**Hand-over note: hovering mine-hunting underwater vehicle**

The customer is a research group in mine countermeasures. It wants a tethered underwater vehicle that finds inert mines on coastal practice ranges, stops in front of them and looks at them. It must hover, change depth, pitch and turn on the spot. They will take 12 a year.

**Use**
- Sea water to 100 m, IP68. First runs are in a freshwater basin.
- Hold its place, bow to the current, at 0.5 m/s.
- Four hours per charge at an average draw of 180 W. Charging happens on deck, without opening the vehicle.
- If power or computer fails below, it must come up by itself.
- A deckhand must be able to make the drives dead from outside, whatever the software does.

**Limits**
- At most 35 kg, so that two people can carry it.
- Stowage on the boat is 1.6 x 0.5 x 0.4 m, everything included.
- The lifting point takes 560 N upward; the boat has a two-leg sling. The line attachment takes 300 N straight aft.

**Given equipment**
- Their 4 mm tether ends in a plug with an M12 x 1 locking ring. A 4 mm handling line is laid round it and takes the pull.
- Imaging sonar, 110 wide, 50 high and 100 mm long; camera, 50 mm across; two lamps, 37 mm across; Doppler log, 66 mm across and 83 mm tall, looking down.

The group changes sensors in its own laboratory, with hand tools, and expects to trim the vehicle again afterwards.

**Price and making**
This is a middle-priced vehicle: they pay for reliability, not for looks. We are a small machining and prototype shop. No mould or press tool pays back at this number, and one fitter builds each vehicle.

# The design

## What the sea and the tether ask

- **Pressure:** 1,025 x 9.81 x 100 = 1.0 MPa.
- **Current:** at 0.5 m/s the dynamic pressure is 128 Pa. A blunt 200 mm hull feels about 4 N, and its fittings a few more. At full depth the two lines feel 128 x 1.2 x 0.008 x 100 = 123 N, and about half reaches the vehicle. So the tether sizes the drive: about 70 N ahead.
- **Diameter:** the log hangs under a central plate, and its lower edge lies 93 mm from the axis. That gives a 200 mm hull with a 3 mm bow skin.

## Main choices

| Question | Taken | Alternative | Why it loses |
|---|---|---|---|
| What stays dry | 745 mm middle hull, flooded ends | Dry over all 1,385 mm | Displaces about 42 kg, so it must weigh 42 kg to hover; the limit is 35 |
| Steering | Two vertical tunnels, two side pods | Stern propeller and rudders | Rudders give no force at standstill |
| Vertical thrust | Tunnels 1,050 mm apart | Tilting side pods | One station gives no pitch, and the tilt axes need drives |
| Motors | Flooded, potted windings | Dry, with shaft seals | Four moving seals at 1.0 MPa |
| Lifting | Clamped bands | Threads in the hull | 6 mm of M6 thread goes through a 5.5 mm wall |
| Outer shells | Printed nylon | Moulded glass-epoxy | Needs a mould for each shell |

Four fixed axes give surge, yaw, heave and pitch. Sideways motion is given up.

## One motor for four axes

All axes share a 28 x 22 mm stator inside a magnet ring, without a reducer. At 200 rpm/V the motor gives 60 / (2π x 200) = 0.048 N m/A, so 0.5 N m takes 10.5 A.

| Axis | Speed | Torque needed | Motor, rated / peak | Thrust | Washer pv |
|---|---|---|---|---|---|
| Each tunnel | 3,000 rpm | 0.42 N m | 0.5 / 0.7 N m | 44 N | 0.8 MPa m/s |
| Each pod | 3,500 rpm | 0.42 N m | 0.5 / 0.7 N m | 47 N | 1.0 MPa m/s |

Needed torque and thrust are estimates, still to be tested. A stainless washer runs on a PEEK bush flange each way: 47 N on 81 mm² at 1.7 m/s gives 1.0, against 1.3 allowed. Each of a tunnel hub's three nylon struts takes 11 N sideways and 15 N along the shaft at peak torque and full thrust: about 20 MPa, taken as a plain cantilever 24.5 mm long.

The pod propellers are of opposite hand, so their torques cancel when both drive ahead. The tunnel propellers are alike; their 0.84 N m of yaw takes 2.4 N from each pod.

## The dry hull

The tube is 200 mm outside and 189 mm inside. A plain long tube of that wall collapses at 2E/(1-ν²) x (5.5/194.5)³ = 3.5 MPa. Under the band grooves the wall is 3.5 mm, and the hoop stress 1.0 x 98 / 3.5 = 28 MPa.

Each cap has two O-rings. Pressure pushes it in with 28 kN, which its flange takes on the tube's end at about 50 MPa. The sixteen hull screws carry none of it.

## Lifting without a hole in the hull

Two stainless bands sit on rubber in 2 mm grooves and carry an 8 mm handle. Lower bolts drawn to 400 N give 2 x 2π x 400 x 0.3 = 1,500 N of grip, and the shoulders back it up.

The weak place is the ears. The centre of gravity lies nearer the aft band, which takes about 425 N of 560. That raises the band's pull to some 506 N, at 11.6 mm from the bolt: 506 x 11.6 / 30 mm³ = 196 MPa. Annealed 316 yields near 205 MPa, and the bolt hole leaves only 13.4 mm of the ear's 20 mm width. Reckoned there, the stress is about 290 MPa, so a bare upper ear could take a set. A 4 mm steel plate therefore backs each upper ear under its bolt. Even if the plate carries the whole bend, it sees 506 x 11.6 / 35.7 mm³ = 164 MPa; below its edge the ear alone sees 506 x 5.1 / 30 mm³ = 86 MPa. Bands 4 mm thick all round would also do, but they add 0.2 kg, and without more foam in the bow the vehicle would hang nose down in fresh water even with every trim plate off. The four ear plates add 0.03 kg, less than one trim plate.

## Trim, failure and the key

Stainless plates of 47 g wet weight stack on studs in the belly: seven in the bow and thirteen in the tail for sea water. Fresh water carries 2.5% less, so some sixteen come off.

The vehicle floats 0.2 kg light. A permanent magnet holds a steel weight of 0.84 kg wet; dropping it leaves about 10 N upward. A timer on a backup battery pulses the release coil on command, on a leak or when the control board falls silent.

A magnet in a red key plug closes a potted reed switch. With the key out, the relay coils have no supply and the drives are dead.

## Making twelve a year

| Pieces | Material | Process | What it asks of the shape |
|---|---|---|---|
| Tube, caps, stator carriers, bells, key plug | 6061-T6 | Turned, then milled or drilled, anodised | Fits that belong together in one chucking |
| Frames, handle, saddles | 6061-T6 | Milled from plate | Flat profiles, holes from few sides |
| Fairings, tail cap, fins, antenna dome, tunnels, nozzles, propellers, drop sleeve, plug holders | PA12 | Nylon powder printing | Threaded inserts, free curves |
| Bands, ear plates, trim plates | 316 | Laser-cut; bands bent | Constant thickness |
| Shafts | 316 | Turned, ground | Two plain diameters |
| Transom, tail panel, trays, decks | 5052-H32 | Laser-cut | Flat |
| Nose cones, optics mounts, rack frames | Acetal | Turned, milled or routed | Open profiles |
| Brackets, cold plate | 6063-T6 angle | Sawn, drilled | Stock section |
| Rack rods and posts | 6061-T6 hexagon | Turned | Threaded ends |
| Drop weight | S235 | Turned, powder-coated | Plain slug |
| Floats | Rigid foam | Routed | Slots open at the top or bottom |
| Band liners, pack mats | EPDM | Cut from sheet | Flat strip or pad |
| Three kinds of board | FR4 | Etched, soldered | Flat, with M3 screw holes |

Bought: motor stators and magnets, bushes, seals, subsea connectors, batteries, speed controllers, computer, sensors, anodes and stainless fasteners.

## Leads

Each cap has nine M10 ports. Pod and antenna plugs stand in fixed holders and mate as the pod or bow fairing is pushed home. Loops inside let the bow cap come out 200 mm; loops in the tail give its panel 110 mm. The charger uses the tether's socket. There are no hoses.

## Building and opening it

1. Build the rack on the stern cap, slide it into the tube and close the bow cap.
2. Test with vacuum through the port in the bow cap.
3. Clamp on bands and handle, then bolt on frames, tunnels and sensors.
4. Slide on the fairings; fit tail, pods, key and drop weight; trim in water.

Four thumb screws free the bow fairing for sensor work. Two wing screws free a pod.

## Against the brief

| Target | Verdict |
|---|---|
| 12 a year, no moulds | No mould in the processes above: met; hours for 12 to be worked out |
| 100 m, IP68 | To be tested; plain tube collapses at 3.5 MPa, grooves lower that, by an amount to be calculated first |
| Hold in 0.5 m/s | To be tested; 94 N estimated against about 70 N |
| 4 h at 180 W | Not shown for cold or aged packs, to be measured; new, 2 x 25.9 V x 16 Ah = 829 Wh, 4.6 h |
| Charge unopened | Met: 29.4 V, 4 A through the tether's socket |
| Comes up by itself | To be tested; the control board must also drop the weight if the mission computer stops. A snagged tether defeats 10 N: ask the buyer how to free it |
| Drives dead from outside | The key cuts both relay coils without software; not shown until the relays are rated to break 2 x 11 A |
| 35 kg | Met by estimate, 30.2 kg |
| 1.6 x 0.5 x 0.4 m | Met: 1,414 x 441 x 325 mm |
| Lift 560 N | To be load-tested; 164 MPa estimated at the upper ears' bolt holes, against a yield of 205, which 525 N in the lower bolts would reach: settle how 400 N is set |
| Pull 300 N aft | Met by estimate; about 43 MPa in the tail panel, which yields near 190 |
| Given sensors and tether | Met: seats for 110 x 50 x 100, 50, 37 and 66 x 83 mm; M12 x 1 socket |
| Hover, dive, pitch, turn | To be tested; 88 N of heave against 2 N of float |
| Sensors and trim by hand | Access met: thumb screws, hexagon keys and an 8 mm box spanner for the trim nuts; check the 20 plates' range for each new sensor |
| Fresh and sea water | To be tested in the basin |
| Middle price | Not costed; needs part prices and build hours |

Trade-offs, some still open:
- On a single hook at the handle's middle it hangs about 25° tail down, so it needs the two-leg sling.
- The centre of gravity is only some 11 mm under the centre of buoyancy. Turning on the spot at full power adds both pod torques, and could roll it about 15°, until the control board limits their torque in turns.
- Holding the full tether against the current draws more than 180 W and shortens the four hours; ask the buyer whether they must cover that.
- The pods may lose top speed as the packs run low; measure their thrust then against 70 N.
- The inertial unit (5 V) and depth sensor (3.3 V) take the same plug on the control board. One must get a different plug; until then, check both leads before switching on.
- Magnets and steel give a magnetic signature, so it suits inert mines only.

design.py (build123d, millimetres) builds the pieces and their assembly, and ends with product, the parts list, where each made piece names the folder of its shop programs. Its other words: bodies: what moves as one, the first standing still; joins: how the copies of a body hold; joints: a tree, each at 0 in the pose drawn; cables: drawn only; order: each copy with the way it comes from, and how far; show: about six seconds of the product at work; yearly: how many are made in a year; spec: the ratings, loads, sizes and flows of such a product; drives: what moves each axis; balances: it walks, flies, swims or balances. Part 1 of 3:

FILE: design.py
"""Hovering mine-hunting vehicle: a dry hull between two flooded ends, with two tunnel thrusters and two pods.

x runs aft from the bow, y to starboard, and z up from the hull's axis; the assembly is lifted onto its lower fins.
"""
import math

from build123d import *


# ---- Hull ----
HULL_R = 100
AXIS_Z = 162.5
BOW_SEAM, STERN_SEAM, TAIL_SEAM, TAIL_END = 380, 1125, 1310, 1385
TUBE_L = STERN_SEAM - BOW_SEAM
TUBE_ID = 189
SEAL_BORE, SEAL_BORE_L = 190, 60  # H8
RELIEF_BORE, RELIEF_L = 192, 34  # the O-rings pass the screw holes untouched
LEAD_IN = (1, 2.8)  # 20 degrees, for the O-rings
HULL_SCREW_IN = 30
HULL_SCREW_ANGLES = [22.5 + 45 * k for k in range(8)]
HULL_SINK_D, HULL_SCREW_SUNK = 11.6, 0.2

# ---- End caps, measured from the tube's end inward ----
CAP_FLANGE_D, CAP_FLANGE_T = 196, 12
CAP_LAND_D, CAP_LAND_L, CAP_SPIGOT_D, CAP_L = 191.85, 33.5, 189.93, 56  # the spigot is 190 f7
CAP_RECESS_D, CAP_WET, CAP_DRY = 176, 22, 38
SEAL_CORD, SEAL_ID = 3.53, 184
GROOVES, GROOVE_W, GROOVE_D = (38.5, 47), 4.8, 184.4  # for 3.53 mm cord
KEY_SLOT = (76, 10.2, 2)  # clocks the frame
PRY_ANGLES, PRY_D, PRY_Z = (0, 90, 180, 270), 14, 1  # a screwdriver in these windows levers the cap off the tube's end
CAP_ANODE = (0, -62)  # on a spot that is masked from the anodising
CAP_THREAD, RADIAL_THREAD = 9.5, 13.5
PORT_R, PORT_D = 66, 10.2  # for M10 bulkhead fittings
BOW_PORTS = {"antenna": 0, "camera": 35, "starboard lamp": 70, "port lamp": -70, "tunnel": 110, "sonar": -145, "log": 145, "magnet": -35, "vent": -110}
STERN_PORTS = {"tether": -35, "starboard pod": 70, "port pod": -70, "tunnel": -110, "key": 35, "depth": -145, "relief": 0, "first spare": 110, "second spare": 145}
STEM_L, PLUG_END = 24, 36
BOW_WET, STERN_WET, STERN_DRY = BOW_SEAM + CAP_WET, STERN_SEAM - CAP_WET, STERN_SEAM - CAP_DRY

# ---- Fairings ----
SKIN, STERN_SKIN, PLAY = 3, 5, 0.3  # the stern skin carries the fins
BOW_EDGE_R, BOW_LIP_R, BOW_FACE = 7, 89, 6
BOW_RIBS, RIB_H = (105, 238), 2.5
TUNNEL_X = (180, 1230)
THUMB_X, THUMB_SEAT = (130, 270), 99.5
RAIL, RAIL_LIP = (THUMB_X[1] - THUMB_X[0] + 30, 6, 18), 4
DRAINS, DRAIN_D = (102, 1150, 1295), 8
AIR_SLOT_X, AIR_SLOT_L = 30, 14  # across the bow's crown
AIR_HOLES, AIR_HOLE_D = (360, 1143, 1302, 1318), 4  # at the crown, to let the flooded ends fill
TAIL_SHOULDER, TAIL_CORNER = (1345, 98), (1361, 87)
WELL_R = 34

# ---- Trim weights, stacked on studs in pockets that open in the belly ----
TRIM, TRIM_GAP, POCKET_WALL, TRIM_BOSS = (30, 76, 3), 0.5, 2.5, (14, 12)
# x, z of the seat, length of the stud and count of weights, for level trim in sea water
BOW_TRIM, TAIL_TRIM = [(36, -69, 35, 4), (67, -69, 35, 3)], [(1333, -48, 55, 13)]

# ---- Fins: distance from the axis, leading edge, trailing edge, thickness ----
FIN_ANGLES = (45, 135, 225, 315)
FIN_ROWS = [(98, 1126, 1309, 21), (101, 1130, 1307, 15.5), (106, 1135, 1306, 12), (114, 1140, 1305, 10), (135, 1153, 1304, 9.2), (160, 1167, 1302, 8.4),
            (185, 1181, 1301, 7.7), (205, 1193, 1300, 7), (215, 1199, 1299, 6.6), (222, 1206, 1297, 6), (226.5, 1214, 1293, 4.6), (228.5, 1223, 1286, 2.5)]
TANG_X, TANG_W, FOOT_W, FOOT_R = 1150, 8, 16, (87, 95)  # T-shaped root
FIN_SCREW_R = sum(FOOT_R) / 2
ROOT_SCREW_X, CHANNEL_R, CHANNEL_W = (1165, 1225, 1285), (84, 98.5), 23  # the screws draw the root onto the floor of its channel

# ---- Handle, bands and antenna ----
BAND_X, BAND_W, BAND_T = (515, 785), 20, 3
BAND_SEAT_R, BAND_SEAT_W = 98, 21  # turned grooves, whose shoulders hold the bands lengthwise
LINER_T, LINER_SQUEEZE = 1, 0.1  # with the lower bolts drawn to 400 N
BAND_R = BAND_SEAT_R + LINER_T - LINER_SQUEEZE
LINER_R = (BAND_SEAT_R + BAND_R) / 2
BAND_BEND_R, BAND_FLAT, EAR_TOP, EAR_R, BAND_BOLT_Z = 3, 3.5, 121, 8, 112
EAR_PLATE = (20, 13, 4)  # backs each upper ear, which its bolt hole weakens
HANDLE_L, HANDLE_H, HANDLE_T, HANDLE_TOE, HANDLE_SLOPE, HANDLE_R = 320, 52, 8, 10, 44, 50
HANDLE_WINDOW, HANDLE_SILL, HANDLE_WINDOW_R, HANDLE_EDGE_R = (224, 31), 8, 12, 1.5
HANDLE_X = sum(BAND_X) / 2
HANDLE_FOOT = HULL_R + 1  # the bands carry it clear of the tube's unturned outside
HANDLE_HOLES = [(x - HANDLE_X, BAND_BOLT_Z - HANDLE_FOOT) for x in BAND_X]
DOME_X, DOME_D, DOME_TOP, DOME_FOOT, DOME_SCREW_Y = 265, 32, 128, 103, 21
DOME_RIM, DOME_PLATE = (34, 5), (26, 58, 10)
ANTENNA = (26, 20)
ANTENNA_POST_X, ANTENNA_PLUG_X, ANTENNA_PLUG_Z = -7, 2, 80  # its socket points aft, and mates as the fairing slides home

# ---- Motor, along its shaft from the seat in the hub ----
HUB_D, HUB_L, NOSE_L, NOSE_RIM, NOSE_R = 41, 12, 22, 12, 12
HUB_ANGLES, HUB_SCREW_R, NOSE_SEAT = (60, 180, 300), 13, 3.5
PILOT_D, PILOT_L, SPIGOT_L = 16, 3, 2
CARRIER_D, CARRIER_T, CARRIER_TUBE_D, CARRIER_END = 36, 5, 11.96, 29
STATOR_D, STATOR_BORE, STATOR_Z, STATOR_L = 28, 12, 6.5, 22
MAGNET_D, MAGNET_BORE = 33.95, 29
BUSH_BORE, BUSH_D, BUSH_L, BUSH_FLANGE_D, BUSH_FLANGE_T = 6, 8, 8, 12, 1  # seat H7
THRUST_T, END_FLOAT = 1.6, 0.25
BELL_D, BELL_BORE, BELL_RELIEF_D, BELL_Z, BELL_WEB, BELL_BOSS = 37, 34, 31, 6, 5, (12, 4)
BELL_FLOOR = CARRIER_END + BUSH_FLANGE_T + END_FLOAT + THRUST_T
BELL_TOP = BELL_FLOOR + BELL_WEB
BOSS_TOP = BELL_TOP + BELL_BOSS[1]
SHAFT_D, JOURNAL_D, SHAFT_START, SHAFT_END = 5.97, 5.9, -9, BOSS_TOP + 3  # bonded in the bell; 0.1 of play in the wet bushes
CLIP_D, CLIP_T, CLIP_GROOVE = 5, 0.7, 0.75  # DIN 6799
CLIP_FACE = -PILOT_L - BUSH_FLANGE_T - END_FLOAT - THRUST_T
CLIP_GROOVES = (CLIP_FACE - CLIP_GROOVE, BOSS_TOP)
LEAD_D, LEAD_R, LEAD_Z, LEAD_SLOT = 5, 11.5, -9.5, 6
BLADE_ANGLES, BLADE_Z, SPINNER_END, PROP_SCREW_R, PROP_SEAT, FLUSH_D = (0, 120, 240), 24, 56, 12, 5.5, 4
BLADE_ROWS = [(0, 19, 3.4), (0.25, 24, 2.8), (0.5, 28, 2.3), (0.75, 29, 1.9), (1, 24, 1.5)]  # part of the span, chord, thickness
POD_PROP_D, POD_PITCH, TUNNEL_PROP_D, TUNNEL_PITCH, TIP_GAP = 76, 80, 87.5, 75, 1.25

# ---- Pods and tunnels ----
POD_X, POD_Y = 1215, 172
NOZZLE_D, NOZZLE_TAIL_D, NOZZLE_Z = 97, 86, (-2, 46)
NOZZLE_MID = sum(NOZZLE_Z) / 2
POD_FOOT, POD_FOOT_R = (30, 22), 52
POD_FOOT_HOLES = [(a, b) for a in (-10, 10) for b in (-6, 6)]
SADDLE_Y, SADDLE_L, SADDLE_H, SADDLE_END_T, SADDLE_ARCH, WING_X = 98, 130, 32, 6, (19, 44), 55
SADDLE_T = POD_Y - POD_FOOT_R - SADDLE_Y
SADDLE_SEAT, PLUG_HOLE_D = 10, 16
SOCKET_BODY_L, POD_SOCKET, LEAD_BARREL, LEAD_PLUG = 8, (12, 6), (8, 7), (13, 16)
# Two M3 through its flange hold each push-on connector; they stand unevenly, so that it fits one way round only
SOCKET_EARS, PLUG_EARS, FLANGE_T, FLANGE_END = [(0, -9.5), (0, 10.5)], [(0, -12.5), (0, 11)], 2, 3.5
SOCKET_WINDOW = (13, 29)  # in the fairing, for the socket's flange
LEAD_HOLE_D, POD_PLUG_Y, CODING = 7, 88, (30, 10)  # a screw head in one of two places keys each pod to its side
CODING_HOLES, SADDLE_THREAD = [(CODING[0], s * CODING[1]) for s in (-1, 1)], 7
HOLDER_L, HOLDER_W, HOLDER_H = 16, 19, 33
HOLDER_SCREWS = [(1160, 56), (1160, 68)]
SADDLE_LEAD_X = LEAD_Z - NOZZLE_MID
SADDLE_TAPPED = CODING_HOLES + [(SADDLE_LEAD_X, y) for _, y in SOCKET_EARS]
POD_LEAD_X = POD_X + SADDLE_LEAD_X
MOUTH_D, TUNNEL_BORE, MOUTH_LIP_R = 100, 90, 4
TUNNEL_D, TUNNEL_END = 98, 71
COLLAR_D, COLLAR_Z, MOUTH_SEAT = 106, 72, 74  # the mouths are bonded in the fairings, and slide over the liners with them
TUNNEL_TURNS = (60, 240)  # way of each lead
TUNNEL_FLANGE, TUNNEL_SCREW_R = (124, 4), 56
LEAD_NOTCH = (12, 52)  # width and reach of the notch by which a tunnel's lead passes its frame

# ---- Frames in the flooded ends: half outlines ----
FRAME_T, FRAME_Y, FRAME_R, TONGUE = 10, 92, 6, 1.5
BOW_FRAME = [(22, 38), (120, 38), (120, FRAME_Y), (140, FRAME_Y), (140, 64), (212, 64), (244, 32), (260, 32), (260, FRAME_Y), (280, FRAME_Y), (280, 32), (BOW_WET + TONGUE, 32)]
STERN_FRAME = [(STERN_WET - TONGUE, 32), (1150, 32), (1150, FRAME_Y), (1170, FRAME_Y), (1170, 46), (1208, 64), (1260, 64), (1260, FRAME_Y), (1280, FRAME_Y), (1280, 58), (TAIL_SEAM, 58)]
FRAME_WINDOW = (88, 52, 30)  # middle, length, width
EDGE_THREAD, SCREW_SINK = 15, 5.4
BRACKET_LEG, BRACKET_T, BRACKET_L = 25, 4, 60
BRACKET_CAP_HOLES, BRACKET_FRAME_HOLES = [(-21, 15), (21, 15)], [(16, -9), (16, 9)]
FRAME_ANODES, ANODE = [(270, 50), (1145, 0)], (22, 8)
TRANSOM_T, TRANSOM_D, TRANSOM_WINDOW = 3, 193.4, (40, 80, 50)
TRANSOM_SCREW_Y, TAIL_SCREW_Y, TRANSOM_WAYS, TRANSOM_WAY_D = 46, 28, [(-13, 17), (13, 17)], 18  # the ways pass the panel's socket and switch
PANEL_X, PANEL_T, PANEL_LEDGE, EYE_Z = 1374, 4, 2, -20  # the panel closes the tail's well, so that the locking rings stand clear of it
PANEL_FACE = PANEL_X + PANEL_T
PANEL_AT, PANEL_NUT_T = [(-20, 12), (20, 12)], 2.8  # the socket for the tether or the charger, and the key switch
SWITCH_OUT, FINE_PITCH = 11, 1  # the switch's M12 x 1 barrel
KEY_D, KEY_L, KEY_GRIP, KEY_CHAMFER, KEY_EYE_D, KEY_EYE_Z = 17, 18, (4, 13), 2, 4, 25
KEY_THREAD, KEY_BORE_L, KEY_MAGNET, KEY_POCKET = 10, 12, (10, 4), (10.1, 16.5)

# ---- Bow equipment ----
SONAR_X, SONAR, SONAR_LEAD_Y = 10, (100, 110, 50), -44
SONAR_SCREWS = [(x, y) for x in (32, 98) for y in (-25, 25)]
OPTICS_Z, CAMERA_D, CAMERA_X, LAMP_D, LAMP_X, LAMP_Y = 34, 50, (20, 90), 37, (7, 67), 55
CRADLE_X, CRADLE_T, CRADLE_Y, CRADLE_GAP, CRADLE_SCREW_Y, WAIST = 50, 20, 78, 0.5, 30.5, 1.5
CLAMP_Y, CLAMP_TOP, CLAMP_END_Z = 70, 66.5, 54
LOG_X, LOG_FOOT, LOG_HEAD, LOG_SCREW = 268, (47, 58), (66, 25), 15  # Doppler log
DROP_X, HOLDING_MAGNET, DROP_D, DROP_L, DROP_RECESS = 334, (40, 28), 52, 60, 3  # 1 kg
SLEEVE_D, SLEEVE_BORE, SLEEVE_L, SLEEVE_FLOOR, MAGNET_LEAD_Z = 59, 54, 86, 2, -20  # guides the weight out
DROP_SEAT_D = HOLDING_MAGNET[0] + 1
FLOAT_X, FLOAT_T, FLOAT_R, FLOAT_TOP, FLOAT_Y = (264, 304, 344), 40, 94, 87, 90.5  # the flanks clear the fairing's rails
FLOAT_SCREW_Y, FLOAT_SEAT, FLOAT_HOLE_D, FLOAT_SINK_D, FLOAT_SLOT = 21, 65, 4.5, 13, 12

# ---- Rack in the dry hull ----
ROD_AF, POST_L, BAY, ROD_THREAD, POST_STUD, ROD_STUD = 8, 100, 210, 12, 8, 17
RODS = [(-56, 56), (56, 56), (-16, -77), (16, -77)]
RACK_D, RACK_T = 188, 8
RACK_X = [STERN_DRY - POST_L - k * (BAY + RACK_T) for k in range(3)]  # aft faces
BAY_X = [x - RACK_T - BAY / 2 for x in RACK_X[:2]]
RACK_WINDOW = [(-70, 14), (70, 14), (70, 26), (30, 72), (-30, 72), (-70, 26)]
RACK_LOW_WINDOW, RACK_WAY, RACK_WAY_D = (-31, 104, 42), (76, -8), 18
RACK_TOP_HOLES, PROBE_HOLES = [(-24, 80), (24, 80)], [(0, -70), (0, -78)]
SHELF_T, TRAY_Z, DECK_Z, TRAY_W, DECK_W = 3, -65, 2, 124, 136
SHELF_L, TAB_Y, TAB_W, TAB_L, TAB_SLOT = BAY - 0.6, 35, 24, 3.5, (26.8, 3.4)
PACK, PACK_R, MAT_T, STRAP_X, STRAP_W, STRAP_T = (205, 120, 58), 6, 1, 55, 20, 1.5
STRAPPED_H = SHELF_T + MAT_T + PACK[2]
TRAY_WINDOWS, DECK_WINDOWS = [(x, 0) for x in (-70, 0, 70)], [(x, 0) for x in (-42, 42)]
COLD_PLATE, COLD_PLATE_HOLES = (80, 30, 4, 64), [(-9, 22), (9, 22)]  # reach, height, wall, width
ESC, ESC_AT = (46, 26, 10), [(46, -16), (46, 16)]
EAR, EAR_T = 5, 2  # screw ears of the bought modules
# size, place on the control deck and sockets of each module
MODULES = {"Mission computer": ((84, 60, 20), (46, 32), [(-30, -20), (-15, -20), (0, -20), (30, -20)]),
           "Network switch": ((46, 50, 14), (-42, 32), [(-15, -15), (-5, -15), (5, -15), (15, -15), (15, 5)]),
           "Tether modem": ((50, 44, 14), (-42, -34), [(-15, 12), (0, 12), (15, 12)])}
SOCKET = (7, 3)
TOP_UNIT_L = 2 * (RACK_TOP_HOLES[1][0] - EAR)
BACKUP, INERTIAL = (TOP_UNIT_L, 18, 45), (TOP_UNIT_L, 18, 12)  # high on the rack frames; the compass keeps 75 mm from the packs

# ---- Circuit boards: size, screw holes and plugs ----
BOARD_T, BOARD_R, BOARD_HOLE_D, STANDOFF_L = 1.6, 2, 3.2, 8
POWER_BOARD = (190, 116)
POWER_HOLES = [(x, y) for x in (-89, 0, 89) for y in (-52, 52)] + [(-89, 8), (89, 8)]
POWER_PLUGS = {"fore pack": (-66, 44), "aft pack": (-36, 44), "bow tunnel": (80, 38), "starboard pod": (80, 18), "port pod": (80, -2), "stern tunnel": (80, -22), "charge": (-14, 36),
               "control": (-84, -28), "key": (-84, -8), "computer": (-68, -44), "network": (-53, -44), "sonar": (-36, -44), "lamps": (-19, -44), "magnet": (16, -44), "backup": (23, -32), "beacon": (-77, -45)}
CONTROL_BOARD, CONTROL_AT = (92, 60), (50, -34)
CONTROL_HOLES = [(x, y) for x in (-41, 41) for y in (-25, 25)]
CONTROL_PLUGS = {"power": (38, 0), "pulses": (20, 23), "computer": (-2, 23), "inertial": (-22, 23), "log": (-38, 0), "depth": (20, -20), "fore leak": (-18, -20), "aft leak": (0, -20)}
PROBE, PROBE_MID, PROBE_PLUG = (18, 38), -73, 14

# ---- Standard threads: pitch and clearance hole ----
PITCH = {3: 0.5, 4: 0.7, 5: 0.8, 6: 1, 8: 1.25, 10: 1.5, 12: 1.5}
CLEAR = {3: 3.4, 4: 4.5, 5: 5.5, 6: 6.6, 8: 9, 10: 11, 12: 12.5}
HEAD_BORE = {3: 6.5, 4: 8, 5: 10}
INSERT_L = {3: 6, 4: 8, 5: 8}
UP = (Align.CENTER, Align.CENTER, Align.MIN)
DOWN = (Align.CENTER, Align.CENTER, Align.MAX)
AFT, FORE, TOP, BOTTOM, STARBOARD, PORT = (1, 0, 0), (-1, 0, 0), (0, 0, 1), (0, 0, -1), (0, 1, 0), (0, -1, 0)


def at(origin, z=TOP, x=None):
    """A place whose z axis points along z; along the hull, its y axis is up."""
    return Location(Plane(origin, x_dir=x or ((0, z[0], 0) if z in (AFT, FORE) else AFT), z_dir=z))


def polar(r, angle):
    return r * math.cos(math.radians(angle)), r * math.sin(math.radians(angle))


def port(angle):
    """y and z of the port at that angle from the top."""
    return polar(PORT_R, angle)[::-1]


def radial(r, angle, z):
    """A place on a cylinder about z that looks outward."""
    return at((*polar(r, angle), z), (*polar(1, angle), 0), TOP)


def drilled(d, depth):
    Cylinder(d / 2, depth, align=DOWN, mode=Mode.SUBTRACT)


def tapped(m, depth):
    """A blind thread, drilled three pitches deeper."""
    drilled(m, depth)
    drilled(m - PITCH[m], depth + 3 * PITCH[m])


def section(points, plane=Plane.XZ):
    with BuildSketch(plane) as outline:
        Polygon(*points, align=None)
    return outline.sketch.faces()[0]


def hexagon(across_flats, z=0, turn=30):
    with BuildSketch(Plane.XY.offset(z)) as outline:
        RegularPolygon(across_flats / 2, 6, major_radius=False, rotation=turn)
    return outline.sketch


# ======== Pressure hull ========

CAP_BRACKET_HOLES = [(y, s * (z + FRAME_T / 2)) for y, z in BRACKET_CAP_HOLES for s in (1, -1)]
PORT_HOLES = [port(a) for a in sorted(BOW_PORTS.values())]
BAND_SEATS = [x - BOW_SEAM - BAND_SEAT_W / 2 for x in BAND_X]


def make_pressure_tube():
    relief, bore, step = RELIEF_BORE / 2, SEAL_BORE / 2, (SEAL_BORE - TUBE_ID) / 2
    end = [(HULL_R, 0.4), (HULL_R - 0.4, 0), (relief + LEAD_IN[0], 0), (relief, LEAD_IN[1]), (relief, RELIEF_L), (bore, RELIEF_L + LEAD_IN[1]), (bore, SEAL_BORE_L), (TUBE_ID / 2, SEAL_BORE_L + step)]
    with BuildPart() as tube:
        revolve(section(end + [(r, TUBE_L - z) for r, z in reversed(end)]), Axis.Z)
        with BuildSketch(*[Plane.XY.offset(z) for z in BAND_SEATS]):
            Circle(HULL_R + 1)
            Circle(BAND_SEAT_R, mode=Mode.SUBTRACT)
        extrude(amount=BAND_SEAT_W, mode=Mode.SUBTRACT)
        with Locations([radial(HULL_R, a, z) for a in HULL_SCREW_ANGLES for z in (HULL_SCREW_IN, TUBE_L - HULL_SCREW_IN)]):
            drilled(CLEAR[5], 8)
            Cone(0, HULL_SINK_D / 2, HULL_SINK_D / 2, align=DOWN, mode=Mode.SUBTRACT)
    return tube.part


def make_end_cap():
    flange, land, spigot, recess = CAP_FLANGE_D / 2, CAP_LAND_D / 2, CAP_SPIGOT_D / 2, CAP_RECESS_D / 2
    with BuildPart() as cap:
        revolve(section([(0, CAP_WET), (recess, CAP_WET), (recess, 1 - CAP_FLANGE_T), (recess + 1, -CAP_FLANGE_T), (flange - 1, -CAP_FLANGE_T), (flange, 1 - CAP_FLANGE_T),
                         (flange, 0), (land, 0), (land, CAP_LAND_L), (spigot, CAP_LAND_L + 1), (spigot, CAP_L - LEAD_IN[1]), (spigot - LEAD_IN[0], CAP_L),
                         (recess + 1, CAP_L), (recess, CAP_L - 1), (recess, CAP_DRY), (0, CAP_DRY)]), Axis.Z)
        with BuildSketch(*[Plane.XY.offset(z) for z in GROOVES]):
            Circle(HULL_R)
            Circle(GROOVE_D / 2, mode=Mode.SUBTRACT)
        extrude(amount=GROOVE_W, mode=Mode.SUBTRACT)
        with BuildSketch(Plane.XY.offset(CAP_WET)):
            SlotOverall(*KEY_SLOT[:2])
        extrude(amount=KEY_SLOT[2], mode=Mode.SUBTRACT)
        with Locations([(x, y, CAP_DRY) for x, y in PORT_HOLES]):
            drilled(PORT_D, CAP_DRY - CAP_WET)
        with Locations([(x, y, CAP_DRY) for x, y in RODS + COLD_PLATE_HOLES] + [at((x, y, CAP_WET), BOTTOM) for x, y in CAP_BRACKET_HOLES]):
            tapped(5, CAP_THREAD)
        with Locations([radial(land, a, HULL_SCREW_IN) for a in HULL_SCREW_ANGLES]):
            tapped(5, RADIAL_THREAD)
        with Locations(at((*CAP_ANODE, CAP_WET), BOTTOM)):
            tapped(4, CAP_THREAD)
        with Locations([radial(flange, a, PRY_Z) for a in PRY_ANGLES]):
            drilled(PRY_D, flange - recess + 2)
    return cap.part


def band_wrap():
    """Angle from the top at which the band leaves the hull for its ear."""
    reach = BAND_R + BAND_T + BAND_BEND_R
    return math.degrees(math.atan2(BAND_FLAT, reach) + math.asin((HANDLE_T / 2 + BAND_T + BAND_BEND_R) / math.hypot(reach, BAND_FLAT)))


def make_band():
    """Half a band. Its upper ear shuts on the handle; its lower ear stands as far from its mate's, and that gap is the take-up"""
    inner, wrap = BAND_R, band_wrap()
    out, on = Vector(polar(1, 90 - wrap)), Vector(polar(BAND_FLAT, 180 - wrap))
    bend = out * (inner + BAND_T + BAND_BEND_R) + on
    with BuildPart() as band:
        with BuildSketch():
            with BuildLine():
                for r, ear in ((inner, HANDLE_T / 2), (inner + BAND_T, HANDLE_T / 2 + BAND_T)):
                    CenterArc((0, 0), r, 0, 90 - wrap)
                    Line(out * r, out * r + on)
                    TangentArc(out * r + on, (ear, bend.Y), tangent=on)
                    Line((ear, bend.Y), (ear, EAR_TOP))
                Line((HANDLE_T / 2, EAR_TOP), (HANDLE_T / 2 + BAND_T, EAR_TOP))
                Line((inner, 0), (inner + BAND_T, 0))
            make_face()
            mirror(about=Plane.XZ)
        extrude(amount=BAND_W / 2, both=True)
        corners = band.edges().filter_by(Axis.X).group_by(Axis.Y)
        fillet(corners[0] + corners[-1], EAR_R)
        with Locations([at((HANDLE_T / 2 + BAND_T, s * BAND_BOLT_Z, 0), AFT) for s in (1, -1)]):
            drilled(CLEAR[6], BAND_T)
    return band.part


def ear_plate_outline():
    with BuildSketch() as outline:
        RectangleRounded(*EAR_PLATE[:2], 2)
        Circle(CLEAR[6] / 2, mode=Mode.SUBTRACT)
    return outline.sketch


def make_ear_plate():
    with BuildPart() as plate:
        extrude(ear_plate_outline(), EAR_PLATE[2])
    return plate.part


def make_band_liner():  # at its free thickness, midway between the tube and the band that squeeze it
    with BuildPart() as liner:
        with BuildSketch(Plane.XZ.rotated((0, 0, 90 + band_wrap()))):
            with Locations((LINER_R, 0)):
                Rectangle(LINER_T, BAND_W)
        revolve(axis=Axis.Z, revolution_arc=360 - 2 * band_wrap())
    return liner.part


def handle_outline():
    half, top = HANDLE_L / 2, HANDLE_L / 2 - HANDLE_SLOPE
    with BuildSketch() as outline:
        Polygon((-half, 0), (half, 0), (half, HANDLE_TOE), (top, HANDLE_H), (-top, HANDLE_H), (-half, HANDLE_TOE), align=None)
        fillet(outline.vertices().group_by(Axis.Y)[-1], HANDLE_R)
        fillet(outline.vertices().filter_by(lambda v: abs(v.X) > half - 1), 4)
        with Locations((0, HANDLE_SILL + HANDLE_WINDOW[1] / 2)):
            RectangleRounded(*HANDLE_WINDOW, HANDLE_WINDOW_R, mode=Mode.SUBTRACT)
    return outline.sketch


def make_handle():
    with BuildPart() as handle:
        extrude(handle_outline(), HANDLE_T / 2, both=True)
        fillet(handle.edges().group_by(Axis.Z)[0] + handle.edges().group_by(Axis.Z)[-1], HANDLE_EDGE_R)
        with Locations([(x, y, HANDLE_T / 2) for x, y in HANDLE_HOLES]):
            drilled(CLEAR[6], HANDLE_T)
    return handle.part



def socket_end(seam, way, skin):
    """x and radius of a fairing's end where it goes over the cap's flange, from the skin inward."""
    bore, deep = CAP_FLANGE_D / 2 + PLAY, seam + way * (CAP_FLANGE_T + 0.5)
    return [(seam + way * 0.4, HULL_R), (seam, HULL_R - 0.4), (seam, bore + 0.4), (seam + way, bore), (deep, bore), (deep + way * 2, HULL_R - skin)]


def tunnel_collars(x):
    """The solid of both collars in which a tunnel's mouths sit."""
    with BuildPart() as collars:
        with Locations([at((x, 0, s * COLLAR_Z), (0, 0, s)) for s in (1, -1)]):
            Cylinder(COLLAR_D / 2, HULL_R - COLLAR_Z, align=UP)
        with Locations(at((x, 0, 0), AFT)):
            Cylinder(HULL_R - 1, 2 * COLLAR_D, mode=Mode.INTERSECT)
    return collars.part


def mouth_seats(x):
    with Locations([at((x, 0, s * HULL_R), (0, 0, s)) for s in (1, -1)]):
        drilled(MOUTH_D + 2 * PLAY, HULL_R - MOUTH_SEAT)
        drilled(TUNNEL_BORE, HULL_R - COLLAR_Z)


def pocket_walls(stacks):
    """The solid of a pocket for trim weights, with a boss for each stud."""
    more = 2 * (TRIM_GAP + POCKET_WALL)
    with BuildPart() as walls:
        for x, seat, _, _ in stacks:
            with Locations((x, 0, seat + SKIN)):
                Box(TRIM[0] + more, TRIM[1] + more, HULL_R, align=DOWN)
                Cylinder(TRIM_BOSS[0] / 2, TRIM_BOSS[1] - SKIN, align=UP)
        with Locations(at((stacks[0][0], 0, 0), AFT)):
            Cylinder(HULL_R - SKIN + 0.5, 2 * HULL_R, mode=Mode.INTERSECT)
    return walls.part


def pocket_room(stacks):
    """Opens a pocket, with seats for the inserts, air holes in its roof and drains in its ends."""
    middle, seat = sum(stack[0] for stack in stacks) / len(stacks), stacks[0][1]
    with Locations((middle, 0, seat)):
        Box(len(stacks) * (TRIM[0] + 2 * TRIM_GAP), TRIM[1] + 2 * TRIM_GAP, HULL_R, align=DOWN, mode=Mode.SUBTRACT)
    with Locations([at((stack[0], 0, seat), BOTTOM) for stack in stacks]):
        drilled(6, INSERT_L[5] + 2)
    for side in (1, -1):
        with Locations((middle, side * TRIM[1] / 3, seat + SKIN)):
            drilled(AIR_HOLE_D, SKIN)
        with Locations(at((middle, side * (TRIM[1] / 2 + TRIM_GAP + POCKET_WALL), 20 - HULL_R), (0, side, 0))):
            drilled(DRAIN_D, POCKET_WALL)


def air_holes(fore, aft, depth):
    with Locations([(x, 0, HULL_R) for x in AIR_HOLES if fore < x < aft]):
        drilled(AIR_HOLE_D, depth)


def make_bow_fairing():
    inside, wall = HULL_R - SKIN, BOW_FACE + SKIN
    with BuildPart() as fairing:
        with BuildSketch() as outline:
            Polygon((BOW_FACE, 0), (BOW_FACE, BOW_LIP_R), (0, BOW_LIP_R), (0, HULL_R), *socket_end(BOW_SEAM, -1, SKIN), (wall, inside), (wall, 0), align=None)
            lip = outline.vertices().group_by(Axis.X)[0].sort_by(Axis.Y)
            fillet(lip[1], BOW_EDGE_R)
            fillet(lip[0], 3)
        revolve(axis=Axis.X)
        with BuildSketch(*[Plane.YZ.offset(x) for x in BOW_RIBS]):
            Circle(inside + 1)
            Circle(inside - RIB_H, mode=Mode.SUBTRACT)
        extrude(amount=SKIN)
        for side in (1, -1):  # rails that bear on the frame, with a lip that runs under it
            with Locations((sum(THUMB_X) / 2, side * (FRAME_Y + 0.1 + RAIL[1] / 2), 0)):
                Box(*RAIL)
            with Locations((sum(THUMB_X) / 2, side * FRAME_Y, -RAIL[2] / 2)):
                Box(RAIL[0], 2 * RAIL_LIP, (RAIL[2] - FRAME_T) / 2 - PLAY, align=UP)
        chamfer(fairing.edges().filter_by(Axis.Y).filter_by(lambda e: abs(e.center().Z + FRAME_T / 2 + PLAY) < 0.01).group_by(Axis.X)[-1], 2)
        add([tunnel_collars(TUNNEL_X[0]), pocket_walls(BOW_TRIM)])
        mouth_seats(TUNNEL_X[0])
        pocket_room(BOW_TRIM)
        air_holes(0, BOW_SEAM, 2 * SKIN)
        with BuildSketch(Plane.XY.offset(HULL_R)):
            with Locations((AIR_SLOT_X, 0)):
                SlotOverall(AIR_SLOT_L, AIR_HOLE_D, rotation=90)
        extrude(amount=-2 * SKIN, mode=Mode.SUBTRACT)
        with Locations([(DOME_X, s * DOME_SCREW_Y, FLOAT_TOP + 2) for s in (1, -1)]):
            Cylinder(4.5, 7.5, align=UP)
            Cylinder(2, 2 * INSERT_L[3], align=UP, mode=Mode.SUBTRACT)
        with Locations([at((x, s * HULL_R, 0), (0, s, 0)) for x in THUMB_X for s in (1, -1)]):
            drilled(11, HULL_R - THUMB_SEAT)
            drilled(CLEAR[5], 10)
        with Locations((DOME_X, 0, HULL_R)):
            drilled(ANTENNA[0], 10)
        with BuildSketch(Plane.YZ):  # windows for camera, lamps and sonar
            with Locations((0, OPTICS_Z)):
                Circle(CAMERA_D / 2 + 1)
                with Locations((LAMP_Y, 0), (-LAMP_Y, 0)):
                    Circle(LAMP_D / 2 + 1)
            with Locations((0, -(FRAME_T + SONAR[2]) / 2)):
                RectangleRounded(SONAR[1], SONAR[2], 10)
        extrude(amount=wall, mode=Mode.SUBTRACT)
        for x, d in [(LOG_X, LOG_HEAD[0]), (DROP_X, SLEEVE_BORE + 4)] + [(x, DRAIN_D) for x in DRAINS if x < BOW_SEAM]:
            with Locations(at((x, 0, -HULL_R), BOTTOM)):
                drilled(d, 12)
    return fairing.part


def fin_root(play=0):
    """Section of a fin's T-shaped root; its sole has no play."""
    with BuildSketch(Plane.YZ.offset(TANG_X - play)) as root:
        with Locations((0, FOOT_R[0])):
            RectangleRounded(FOOT_W + 2 * play, FOOT_R[1] - FOOT_R[0] + play, 1, align=(Align.CENTER, Align.MIN))
        with Locations((0, FIN_SCREW_R)):
            Rectangle(TANG_W + 2 * play, HULL_R + 0.5 - FIN_SCREW_R, align=(Align.CENTER, Align.MIN))
    return root.sketch


def make_stern_fairing():
    inside = HULL_R - STERN_SKIN
    with BuildPart() as fairing:
        revolve(section([*socket_end(STERN_SEAM, 1, STERN_SKIN), (TAIL_SEAM, inside), (TAIL_SEAM, HULL_R - 0.4), (TAIL_SEAM - 0.4, HULL_R)], Plane.XY), Axis.X)
        with BuildSketch(Plane.YZ.offset(TAIL_SEAM)):  # channels for the fins, rails that bear on the frame
            with PolarLocations(sum(CHANNEL_R) / 2, len(FIN_ANGLES), FIN_ANGLES[0]):
                RectangleRounded(CHANNEL_R[1] - CHANNEL_R[0], CHANNEL_W, 2)
            with PolarLocations(FRAME_Y + 3.1, 2):
                Rectangle(6, SADDLE_H + 4)
        extrude(amount=TANG_X - 6 - TAIL_SEAM)
        add(tunnel_collars(TUNNEL_X[1]))
        mouth_seats(TUNNEL_X[1])
        air_holes(STERN_SEAM, TAIL_SEAM, 2 * STERN_SKIN)
        for angle in FIN_ANGLES:
            extrude(fin_root(PLAY).rotate(Axis.X, angle), TAIL_SEAM - TANG_X + 1, mode=Mode.SUBTRACT)
            with Locations([Rot(angle, 0, 0) * Pos(x, 0, FOOT_R[0]) for x in ROOT_SCREW_X]):
                drilled(CLEAR[4], FOOT_R[0] - CHANNEL_R[0])
        for side in (1, -1):
            with Locations(at((POD_X, side * SADDLE_Y, 0), (0, side, 0))):
                Box(SADDLE_L + 2 * PLAY, SADDLE_H + 2 * PLAY, SKIN, align=UP, mode=Mode.SUBTRACT)
                with Locations((WING_X, 0), (-WING_X, 0)):
                    drilled(CLEAR[5], 8)
            with BuildSketch(Plane(at((POD_LEAD_X, side * SADDLE_Y, 0), (0, side, 0)))):
                RectangleRounded(*SOCKET_WINDOW, FLANGE_END)
            extrude(amount=-8, mode=Mode.SUBTRACT)
            with Locations(at((POD_X + CODING[0], side * SADDLE_Y, CODING[1]), (0, side, 0))):
                drilled(HEAD_BORE[3], 8)
        with Locations([at((x, 0, -HULL_R), BOTTOM) for x in DRAINS if x > STERN_SEAM]):
            drilled(DRAIN_D, 8)
    return fairing.part


def make_tail_cap():
    floor, well = TAIL_SEAM + TRANSOM_T, WELL_R + SKIN
    slope = (TAIL_SHOULDER[0] - TAIL_SEAM, TAIL_SHOULDER[1] - HULL_R)
    shoulder, corner = (TAIL_SHOULDER[0], TAIL_SHOULDER[1] - SKIN), (TAIL_CORNER[0] - SKIN, TAIL_CORNER[1] - 1)
    with BuildPart() as room:
        with BuildSketch():
            with BuildLine():
                Polyline((TAIL_END - SKIN - 1, well), (floor, well), (floor, 0), (TAIL_SEAM, 0), (TAIL_SEAM, HULL_R - SKIN + 0.5), (TAIL_SEAM + 0.5, HULL_R - SKIN), (floor + 1, HULL_R - SKIN), shoulder)
                edge = TangentArc(shoulder, corner, tangent=slope)
                TangentArc(corner, (TAIL_END - SKIN - 1, well), tangent=edge % 1)
            make_face()
        revolve(axis=Axis.X)
        add(pocket_walls(TAIL_TRIM), mode=Mode.SUBTRACT)
    with BuildPart() as cap:
        with BuildSketch() as outline:
            with BuildLine():
                Polyline((TAIL_END, WELL_R), (PANEL_X, WELL_R), (PANEL_X, WELL_R - PANEL_LEDGE), (PANEL_X - SKIN, WELL_R - PANEL_LEDGE), (PANEL_X - SKIN - PANEL_LEDGE, WELL_R),
                         (TAIL_SEAM, WELL_R), (TAIL_SEAM, HULL_R - 0.4), (TAIL_SEAM + 0.4, HULL_R), TAIL_SHOULDER)
                edge = TangentArc(TAIL_SHOULDER, TAIL_CORNER, tangent=slope)
                TangentArc(TAIL_CORNER, (TAIL_END, WELL_R), tangent=edge % 1)
            make_face()
            fillet(outline.vertices().sort_by(Axis.X)[-1], SKIN)
        revolve(axis=Axis.X)
        add(room.part, mode=Mode.SUBTRACT)
        with BuildSketch(Plane.YZ.offset(floor)):  # screw pillars in the well
            for side in (1, -1):
                SlotCenterPoint((side * (TAIL_SCREW_Y + 1.5), 0), (side * TAIL_SCREW_Y, 0), 11)
            with PolarLocations(TAIL_SCREW_Y, 2):
                Circle(CLEAR[5] / 2, mode=Mode.SUBTRACT)
        extrude(amount=PANEL_X - floor)
        pocket_room(TAIL_TRIM)
        air_holes(TAIL_SEAM, TAIL_END, HULL_R + well + 1)
    return cap.part


def make_fin():
    with BuildPart() as fin:
        for r, lead, trail, thick in FIN_ROWS:
            with BuildSketch(Plane.XY.offset(r)):
                with Locations(((lead + trail) / 2, 0)):
                    SlotOverall(trail - lead, thick)
        loft()
        with Locations(at((TAIL_SEAM, 0, 0), AFT)):
            drilled(2 * (HULL_R + PLAY), TAIL_SEAM - STERN_SEAM + 10)
        extrude(fin_root(), TAIL_SEAM - TANG_X)
        with Locations(at((TAIL_SEAM, 0, FIN_SCREW_R), AFT)):
            drilled(5, INSERT_L[4] + 3)
        with Locations([at((x, 0, FOOT_R[0]), BOTTOM) for x in ROOT_SCREW_X]):
            drilled(5, INSERT_L[4] + 2)
    return fin.part


def make_antenna_dome():
    with BuildPart() as dome:
        with BuildSketch(Plane.XY.offset(DOME_FOOT)):
            Circle(DOME_D / 2 + 1)
            RectangleRounded(*DOME_PLATE)
        extrude(amount=-10)
        Cylinder(DOME_D / 2, DOME_TOP, align=UP)
        with Locations((0, 0, DOME_TOP)):
            Cylinder(DOME_RIM[0] / 2, DOME_RIM[1], align=DOWN)
        fillet(dome.edges().group_by(Axis.Z)[-1], 1.5)
        Cylinder(HULL_R, 2 * DOME_D, rotation=(0, 90, 0), mode=Mode.SUBTRACT)
        with Locations((0, 0, DOME_TOP - SKIN)):
            drilled(ANTENNA[0] + 2 * PLAY, DOME_TOP)
        with Locations([(0, s * DOME_SCREW_Y, DOME_FOOT) for s in (1, -1)]):
            drilled(CLEAR[3], 10)
    return dome.part


# ======== Thrusters ========

def lead_slot(z):
    with BuildSketch(Plane.XY.offset(z)) as slot:
        SlotCenterPoint((LEAD_R + 6, 0), (LEAD_R, 0), LEAD_SLOT)
    return slot.sketch


def make_stator_carrier():
    pilot, flange, tube, bore = PILOT_D / 2, CARRIER_D / 2, CARRIER_TUBE_D / 2, BUSH_D / 2
    with BuildPart() as carrier:
        revolve(section([(bore + 0.3, -PILOT_L), (pilot - 0.4, -PILOT_L), (pilot, 0.4 - PILOT_L), (pilot, 0), (flange - 0.4, 0), (flange, 0.4), (flange, CARRIER_T), (pilot, CARRIER_T),
                         (pilot, STATOR_Z), (tube, STATOR_Z), (tube, CARRIER_END - 0.4), (tube - 0.4, CARRIER_END), (bore + 0.3, CARRIER_END), (bore, CARRIER_END - 0.3), (bore, 0.3 - PILOT_L)]), Axis.Z)
        extrude(lead_slot(0), CARRIER_T, mode=Mode.SUBTRACT)
        with Locations([(*polar(HUB_SCREW_R, a), CARRIER_T) for a in HUB_ANGLES]):
            drilled(3, CARRIER_T)
    return carrier.part


def make_rotor_bell():
    outer, bore, relief, boss, shaft = BELL_D / 2, BELL_BORE / 2, BELL_RELIEF_D / 2, BELL_BOSS[0] / 2, BUSH_BORE / 2
    with BuildPart() as bell:
        revolve(section([(bore + 0.3, BELL_Z), (outer, BELL_Z), (outer, BELL_TOP - 0.5), (outer - 0.5, BELL_TOP), (boss, BELL_TOP), (boss, BOSS_TOP - 0.5), (boss - 0.5, BOSS_TOP), (shaft, BOSS_TOP),
                         (shaft, BELL_FLOOR + 0.3), (shaft + 0.3, BELL_FLOOR), (relief, BELL_FLOOR), (relief, STATOR_Z + STATOR_L), (bore, STATOR_Z + STATOR_L), (bore, BELL_Z + 0.3)]), Axis.Z)
        for angles, d in ((BLADE_ANGLES, 3), (HUB_ANGLES, FLUSH_D)):
            with Locations([(*polar(PROP_SCREW_R, a), BELL_TOP) for a in angles]):
                drilled(d, BELL_WEB)
    return bell.part


def make_motor_shaft():
    with BuildPart() as shaft:
        with Locations((0, 0, SHAFT_START)):
            Cylinder(JOURNAL_D / 2, BELL_FLOOR - SHAFT_START, align=UP)
        with Locations((0, 0, BELL_FLOOR)):
            Cylinder(SHAFT_D / 2, SHAFT_END - BELL_FLOOR, align=UP)
        rims = shaft.edges().filter_by(GeomType.CIRCLE).sort_by(Axis.Z)
        chamfer([rims[0], rims[-1]], 0.5)
        with BuildSketch(*[Plane.XY.offset(z) for z in CLIP_GROOVES]):
            Circle(SHAFT_D)
            Circle(CLIP_D / 2, mode=Mode.SUBTRACT)
        extrude(amount=CLIP_GROOVE, mode=Mode.SUBTRACT)
    return shaft.part


def nose_outline():
    with BuildSketch() as outline:
        with BuildLine():
            Polyline((0, NOSE_L), (0, -SPIGOT_L), (PILOT_D / 2, -SPIGOT_L), (PILOT_D / 2, 0), (HUB_D / 2, 0), (HUB_D / 2, NOSE_RIM))
            TangentArc((0, NOSE_L), (HUB_D / 2, NOSE_RIM), tangent=(1, 0))
        make_face()
        fillet(outline.vertices().sort_by(Axis.Y)[-2], NOSE_R)
    return outline.sketch


def make_nose_cone():
    with BuildPart() as nose:
        revolve(Plane.XZ * nose_outline().face(), Axis.Z)
        with Locations([(*polar(HUB_SCREW_R, a), NOSE_L) for a in HUB_ANGLES]):
            drilled(CLEAR[3], NOSE_L)
            drilled(HEAD_BORE[3], NOSE_L - NOSE_SEAT)
    return nose.part


def motor_hub(rim):
    """The hub that carries a motor, on three struts that reach out to rim."""
    with BuildPart() as hub:
        with Locations((0, 0, -HUB_L)):
            Cylinder(HUB_D / 2, HUB_L + CARRIER_T, align=UP)
        for angle in HUB_ANGLES:
            for r, z, chord in ((HUB_D / 2 - 1.5, -3.5, 14), (rim, 6, 10)):
                with BuildSketch(Plane(radial(r, angle, z))):
                    SlotOverall(chord, 3.5)
            loft()
        with Locations((0, 0, CARRIER_T)):
            drilled(CARRIER_D + 2 * PLAY, CARRIER_T)
            drilled(PILOT_D + 2 * PLAY, HUB_L + CARRIER_T)
            Box(HUB_D, LEAD_SLOT, HUB_L + CARRIER_T, align=(Align.MIN, Align.CENTER, Align.MAX), mode=Mode.SUBTRACT)
        with Locations([polar(HUB_SCREW_R, a) for a in HUB_ANGLES]):
            drilled(CLEAR[3], HUB_L)
    return hub.part


def make_nozzle():
    (front, back), outer, throat, tail = NOZZLE_Z, NOZZLE_D / 2, POD_PROP_D / 2 + TIP_GAP, NOZZLE_TAIL_D / 2
    with BuildPart() as nozzle:
        with BuildSketch(Plane.XZ):
            with BuildLine():
                Spline((throat, front + 16), (throat + 3, front + 2.5), (outer - 3, front), (outer, front + 7), tangents=((0, -1), (0, 1)))
                TangentArc((outer, front + 7), (tail, back - 1), tangent=(0, 1))
                ThreePointArc((tail, back - 1), (tail - 1.2, back), (tail - 2.4, back - 1))
                TangentArc((throat, back - 12), (tail - 2.4, back - 1), tangent=(0, 1))
                Line((throat, back - 12), (throat, front + 16))
            make_face()
        revolve(axis=Axis.Z)
        add(motor_hub(throat + 4))
        with BuildSketch(Plane(radial(POD_FOOT_R, 0, NOZZLE_MID))):
            RectangleRounded(*POD_FOOT, 4)
        extrude(amount=throat + 2 - POD_FOOT_R)
        with Locations(radial(POD_FOOT_R, 0, NOZZLE_MID)), Locations(POD_FOOT_HOLES):
            drilled(4, INSERT_L[3] + 1.5)
    return nozzle.part


TUNNEL_SCREWS = [polar(TUNNEL_SCREW_R, 45 + 90 * k) for k in range(4)]


def make_tunnel_liner():
    with BuildPart() as liner:
        Cylinder(TUNNEL_D / 2, 2 * TUNNEL_END)
        chamfer(liner.edges().filter_by(GeomType.CIRCLE), 1.5)
        with BuildSketch(Plane.XY.offset(FRAME_T / 2).rotated((0, 0, -TUNNEL_TURNS[0]))):
            Circle(TUNNEL_FLANGE[0] / 2)
            with Locations(TUNNEL_SCREWS):
                Circle(CLEAR[4] / 2, mode=Mode.SUBTRACT)
        extrude(amount=TUNNEL_FLANGE[1])
        Cylinder(TUNNEL_BORE / 2, 2 * TUNNEL_END, mode=Mode.SUBTRACT)
        with Locations((0, 0, -BLADE_Z)):
            add(motor_hub(TUNNEL_BORE / 2 + 2))
        with Locations(radial(TUNNEL_D / 2, 0, LEAD_Z - BLADE_Z)):
            drilled(PLUG_HOLE_D, 7)
    return liner.part


def make_tunnel_mouth():
    with BuildPart() as mouth:
        with BuildSketch(Plane.XY.offset(MOUTH_SEAT)):
            Circle(MOUTH_D / 2)
            Circle(TUNNEL_BORE / 2, mode=Mode.SUBTRACT)
        extrude(amount=HULL_R)
        Cylinder(HULL_R, 2 * MOUTH_D, rotation=(0, 90, 0), mode=Mode.INTERSECT)
        fillet(mouth.edges().filter_by(lambda e: (e @ 0.5).Z > HULL_R - 15 and math.hypot((e @ 0.5).X, (e @ 0.5).Y) < TUNNEL_BORE / 2 + 0.1), MOUTH_LIP_R)
        chamfer(mouth.edges().group_by(Axis.Z)[0].sort_by(SortBy.RADIUS)[-1], 0.5)
    return mouth.part


def propeller(diameter, pitch, skew):
    """Three blades of constant pitch on a cup that goes over the rotor bell."""
    root, tip = HUB_D / 2 - 4, diameter / 2
    with BuildPart() as blade:
        for part, chord, thick in BLADE_ROWS:
            r = root + part * (tip - root)
            with BuildSketch(Plane((r, 0, BLADE_Z), x_dir=(0, 2 * math.pi * r, pitch), z_dir=AFT)):
                with Locations((skew * part ** 2, 0)):
                    SlotOverall(chord, thick)
        loft()
        Cylinder(tip, 2 * SPINNER_END, mode=Mode.INTERSECT)
    with BuildPart() as prop:
        with BuildSketch(Plane.XZ):
            with BuildLine():
                Polyline((0, SPINNER_END), (0, BELL_Z), (HUB_D / 2, BELL_Z), (HUB_D / 2, BELL_TOP))
                Spline((HUB_D / 2, BELL_TOP), (HUB_D / 4 + 2, SPINNER_END - 6), (0, SPINNER_END), tangents=((0, 1), (-1, 0)))
            make_face()
        revolve(axis=Axis.Z)
        with PolarLocations(0, len(BLADE_ANGLES)):
            add(blade.part)
        with Locations((0, 0, BELL_TOP)):
            drilled(BELL_D + 2 * PLAY, BELL_TOP)
            Cylinder(BELL_BOSS[0] / 2 + PLAY, SHAFT_END - BELL_TOP + 1, align=UP, mode=Mode.SUBTRACT)
        with Locations([(*polar(PROP_SCREW_R, a), SPINNER_END) for a in BLADE_ANGLES]):
            drilled(CLEAR[3], SPINNER_END - BELL_TOP)
            drilled(HEAD_BORE[3], SPINNER_END - BELL_TOP - PROP_SEAT)
        with Locations([(*polar(PROP_SCREW_R, a), SPINNER_END) for a in HUB_ANGLES]):
            drilled(FLUSH_D, SPINNER_END - BELL_TOP)
    return prop.part


def make_tunnel_propeller():
    return propeller(TUNNEL_PROP_D, TUNNEL_PITCH, 0)


def make_port_propeller():
    return propeller(POD_PROP_D, POD_PITCH, 4)


def make_starboard_propeller():
    with BuildPart() as prop:
        add(mirror(make_port_propeller(), Plane.XZ, mode=Mode.PRIVATE))
    return prop.part


def saddle_outline():
    half, (crown, heel) = SADDLE_L / 2, SADDLE_ARCH
    with BuildSketch() as outline:
        Polygon((-half, 0), (half, 0), (half, SADDLE_END_T), (heel, SADDLE_END_T), (crown, SADDLE_T), (-crown, SADDLE_T), (-heel, SADDLE_END_T), (-half, SADDLE_END_T), align=None)
        for x, r in ((crown, 20), (heel, 10), (half, 2)):
            fillet(outline.vertices().filter_by(lambda v: abs(abs(v.X) - x) < 0.01 and v.Y > 1), r)
    return outline.sketch


def make_pod_saddle():
    with BuildPart() as saddle:
        extrude(saddle_outline(), SADDLE_H / 2, both=True)
        with Locations(at((0, 0, 0), PORT)):
            with Locations((WING_X, 0), (-WING_X, 0)):
                drilled(CLEAR[5], SADDLE_T)
            with Locations((SADDLE_LEAD_X, 0)):
                drilled(*POD_SOCKET)
                drilled(LEAD_HOLE_D, SADDLE_T)
            with Locations(SADDLE_TAPPED):
                tapped(3, SADDLE_THREAD)
            with Locations(POD_FOOT_HOLES):
                drilled(CLEAR[3], SADDLE_T)
                drilled(HEAD_BORE[3], SADDLE_T - SADDLE_SEAT)
    return saddle.part

# ======== Frames and mounts in the flooded ends ========

def frame_outline(half, tunnel_x):
    with BuildSketch() as outline:
        Polygon(*[(x, -y) for x, y in half], *reversed(half), align=None)
        fillet(outline.vertices(), FRAME_R)
        with Locations((tunnel_x, 0)):
            Circle(TUNNEL_D / 2 + PLAY, mode=Mode.SUBTRACT)
            with PolarLocations(LEAD_NOTCH[1] / 2, 1, TUNNEL_TURNS[TUNNEL_X.index(tunnel_x)]):
                SlotCenterToCenter(LEAD_NOTCH[1], LEAD_NOTCH[0], mode=Mode.SUBTRACT)
        if tunnel_x < BOW_SEAM:
            with Locations((FRAME_WINDOW[0], 0)):
                RectangleRounded(*FRAME_WINDOW[1:], FRAME_R, mode=Mode.SUBTRACT)
    return outline.sketch


def both_sides(xs, y):
    return [(x, s * y) for x in xs for s in (-1, 1)]


LINER_SCREWS = [[(x + dx, y) for dx, y in TUNNEL_SCREWS] for x in TUNNEL_X]
BRACKET_BOLTS = [[(wet + way * x, y) for x, y in BRACKET_FRAME_HOLES] for wet, way in ((BOW_WET, -1), (STERN_WET, 1))]
CRADLE_SCREWS, FLOAT_SCREWS = both_sides([CRADLE_X], CRADLE_SCREW_Y), both_sides(FLOAT_X, FLOAT_SCREW_Y)
LOG_SCREWS = [(LOG_X + s * LOG_SCREW, 0) for s in (-1, 1)]
# places of the holes through each frame, by thread size
BOW_TAPPED = {4: LINER_SCREWS[0] + CRADLE_SCREWS + FLOAT_SCREWS + FRAME_ANODES[:1]}
BOW_CLEAR = {4: SONAR_SCREWS, 5: BRACKET_BOLTS[0] + LOG_SCREWS + [(DROP_X, 0)]}
BOW_SUNK = LOG_SCREWS + [(DROP_X, 0)]
STERN_TAPPED = {4: LINER_SCREWS[1] + FRAME_ANODES[1:] + [(x, s * y) for x, y in HOLDER_SCREWS for s in (-1, 1)]}
STERN_CLEAR = {5: BRACKET_BOLTS[1]}
BOW_EDGE_HOLES = [((x, s * FRAME_Y, 0), (0, s, 0)) for x in THUMB_X for s in (-1, 1)]
STERN_EDGE_HOLES = ([((POD_X + x, s * FRAME_Y, 0), (0, s, 0)) for x in (-WING_X, WING_X) for s in (-1, 1)]
                    + [((TAIL_SEAM, s * y, 0), AFT) for y in (TRANSOM_SCREW_Y, TAIL_SCREW_Y) for s in (-1, 1)])


def frame(outline, threads, clear, sunk, edge_holes):
    with BuildPart() as plate:
        extrude(outline, FRAME_T / 2, both=True)
        holes = [(m, FRAME_T, places) for m, places in threads.items()] + [(CLEAR[m], FRAME_T, places) for m, places in clear.items()] + [(HEAD_BORE[5], SCREW_SINK, sunk)] * bool(sunk)
        for d, depth, places in holes:
            with Locations([(x, y, FRAME_T / 2) for x, y in places]):
                drilled(d, depth)
        with Locations([at(*hole) for hole in edge_holes]):
            tapped(5, EDGE_THREAD)
    return plate.part


def make_bow_frame():
    return frame(frame_outline(BOW_FRAME, TUNNEL_X[0]), BOW_TAPPED, BOW_CLEAR, BOW_SUNK, BOW_EDGE_HOLES)


def make_stern_frame():
    return frame(frame_outline(STERN_FRAME, TUNNEL_X[1]), STERN_TAPPED, STERN_CLEAR, [], STERN_EDGE_HOLES)


def angle_bar(reach, height, wall, width, upright_holes, flat_holes, flat_d):
    """A length of aluminium angle along y, with its corner on the axis."""
    with BuildPart() as bar:
        extrude(section([(0, 0), (reach, 0), (reach, wall), (wall, wall), (wall, height), (0, height)]), width / 2, both=True)
        with Locations([at((wall, y, z), AFT) for y, z in upright_holes]):
            drilled(CLEAR[5], wall)
        with Locations([(x, y, wall) for x, y in flat_holes]):
            drilled(flat_d, wall)
    return bar.part


def make_frame_bracket():
    return angle_bar(BRACKET_LEG, BRACKET_LEG, BRACKET_T, BRACKET_L, BRACKET_CAP_HOLES, BRACKET_FRAME_HOLES, CLEAR[5])


def transom_outline():
    inner, outer, span = TRANSOM_WINDOW
    with BuildSketch() as outline:
        Circle(TRANSOM_D / 2)
        for angle in (90, 270):
            SlotArc(Edge.make_circle((inner + outer) / 2, start_angle=angle - span, end_angle=angle + span), outer - inner, mode=Mode.SUBTRACT)
        for m, places in ((4, [polar(FIN_SCREW_R, a) for a in FIN_ANGLES]), (5, [(s * y, 0) for y in (TRANSOM_SCREW_Y, TAIL_SCREW_Y) for s in (1, -1)])):
            with Locations(places):
                Circle(CLEAR[m] / 2, mode=Mode.SUBTRACT)
        with Locations(TRANSOM_WAYS):
            Circle(TRANSOM_WAY_D / 2, mode=Mode.SUBTRACT)
    return outline.sketch


def make_transom():
    with BuildPart() as transom:
        extrude(transom_outline(), TRANSOM_T)
    return transom.part


def panel_outline():
    with BuildSketch() as outline:
        Circle(WELL_R - PLAY)
        for m, places in ((5, [(s * TAIL_SCREW_Y, 0) for s in (1, -1)]), (8, [(0, EYE_Z)]), (12, PANEL_AT)):
            with Locations(places):
                Circle(CLEAR[m] / 2, mode=Mode.SUBTRACT)
    return outline.sketch


def make_tail_panel():
    with BuildPart() as panel:
        extrude(panel_outline(), PANEL_T)
    return panel.part


def key_grip():
    with BuildSketch(Plane.XY.offset(KEY_L)) as grip:
        Rectangle(KEY_D + 2, KEY_GRIP[0])
    return grip.sketch


def make_key_plug():
    """Screws onto the key switch, and seats on its nut; a magnet is potted at the end of its bore, and its flat grip has an eye for a lanyard."""
    outer, top = KEY_D / 2, KEY_L + KEY_GRIP[1]
    with BuildPart() as key:
        Cylinder(outer, KEY_L, align=UP)
        extrude(key_grip(), KEY_GRIP[1])
        revolve(section([(0, 0), (outer, 0), (outer, top - KEY_CHAMFER), (outer - KEY_CHAMFER, top), (0, top)]), Axis.Z, mode=Mode.INTERSECT)
        with Locations(at((0, 0, 0), BOTTOM)):
            drilled(12, KEY_THREAD)
            drilled(12 - FINE_PITCH, KEY_BORE_L)
            drilled(*KEY_POCKET)
        with Locations(at((0, KEY_GRIP[0] / 2, KEY_EYE_Z), STARBOARD)):
            drilled(KEY_EYE_D, KEY_GRIP[0])
    return key.part


def trim_outline():
    with BuildSketch() as outline:
        RectangleRounded(*TRIM[:2], 2)
        Circle(CLEAR[5] / 2, mode=Mode.SUBTRACT)
    return outline.sketch


def make_trim_weight():
    with BuildPart() as weight:
        extrude(trim_outline(), TRIM[2])
    return weight.part


def plug_seat():
    """The seat of a lead's plug in its holder, with inserts for its flange; the plug is potted on once the lead is threaded."""
    mouth = (LEAD_PLUG[0] + PLAY) / 2 + 0.3
    drilled(LEAD_PLUG[0] + PLAY, LEAD_PLUG[1] - FLANGE_T + PLAY)
    drilled(LEAD_HOLE_D, HOLDER_L)
    Cone(0, mouth, mouth, align=DOWN, mode=Mode.SUBTRACT)
    with Locations(PLUG_EARS):
        drilled(4, INSERT_L[3] + 1.5)


def make_pod_plug_holder():
    """Holds a pod's plug on the stern frame, facing the hole in the fairing."""
    face, (x, inner) = POD_PLUG_Y - FLANGE_T, HOLDER_SCREWS[0]
    with BuildPart() as holder:
        with BuildSketch(Plane.XY.offset(FRAME_T / 2)):
            with Locations((x - 8, inner - 6)):
                RectangleRounded(POD_LEAD_X - HOLDER_W / 2 + 3 - (x - 8), face - (inner - 6), 2, align=(Align.MIN, Align.MIN))
            with Locations(HOLDER_SCREWS):
                Circle(CLEAR[4] / 2, mode=Mode.SUBTRACT)
        extrude(amount=(HOLDER_W - FRAME_T) / 2)
        with Locations(at((POD_LEAD_X, face, 0), STARBOARD, FORE)):
            Box(HOLDER_W, HOLDER_H, HOLDER_L, align=DOWN)
            plug_seat()
    return holder.part


def make_antenna_plug_holder():
    """Is bonded in the first float's slot, and holds the antenna's plug facing the bow."""
    face, foot, top = DOME_X + ANTENNA_PLUG_X + FLANGE_T, PORT_R - PLUG_HOLE_D / 2, ANTENNA_PLUG_Z + PLUG_EARS[1][1] + 4
    with BuildPart() as holder:
        with BuildSketch(Plane.YZ.offset(face)):
            with Locations((0, (foot + top) / 2)):
                SlotOverall(top - foot, PLUG_HOLE_D, rotation=90)
        extrude(amount=HOLDER_L)
        with Locations(at((face, 0, ANTENNA_PLUG_Z), FORE)):
            plug_seat()
    return holder.part
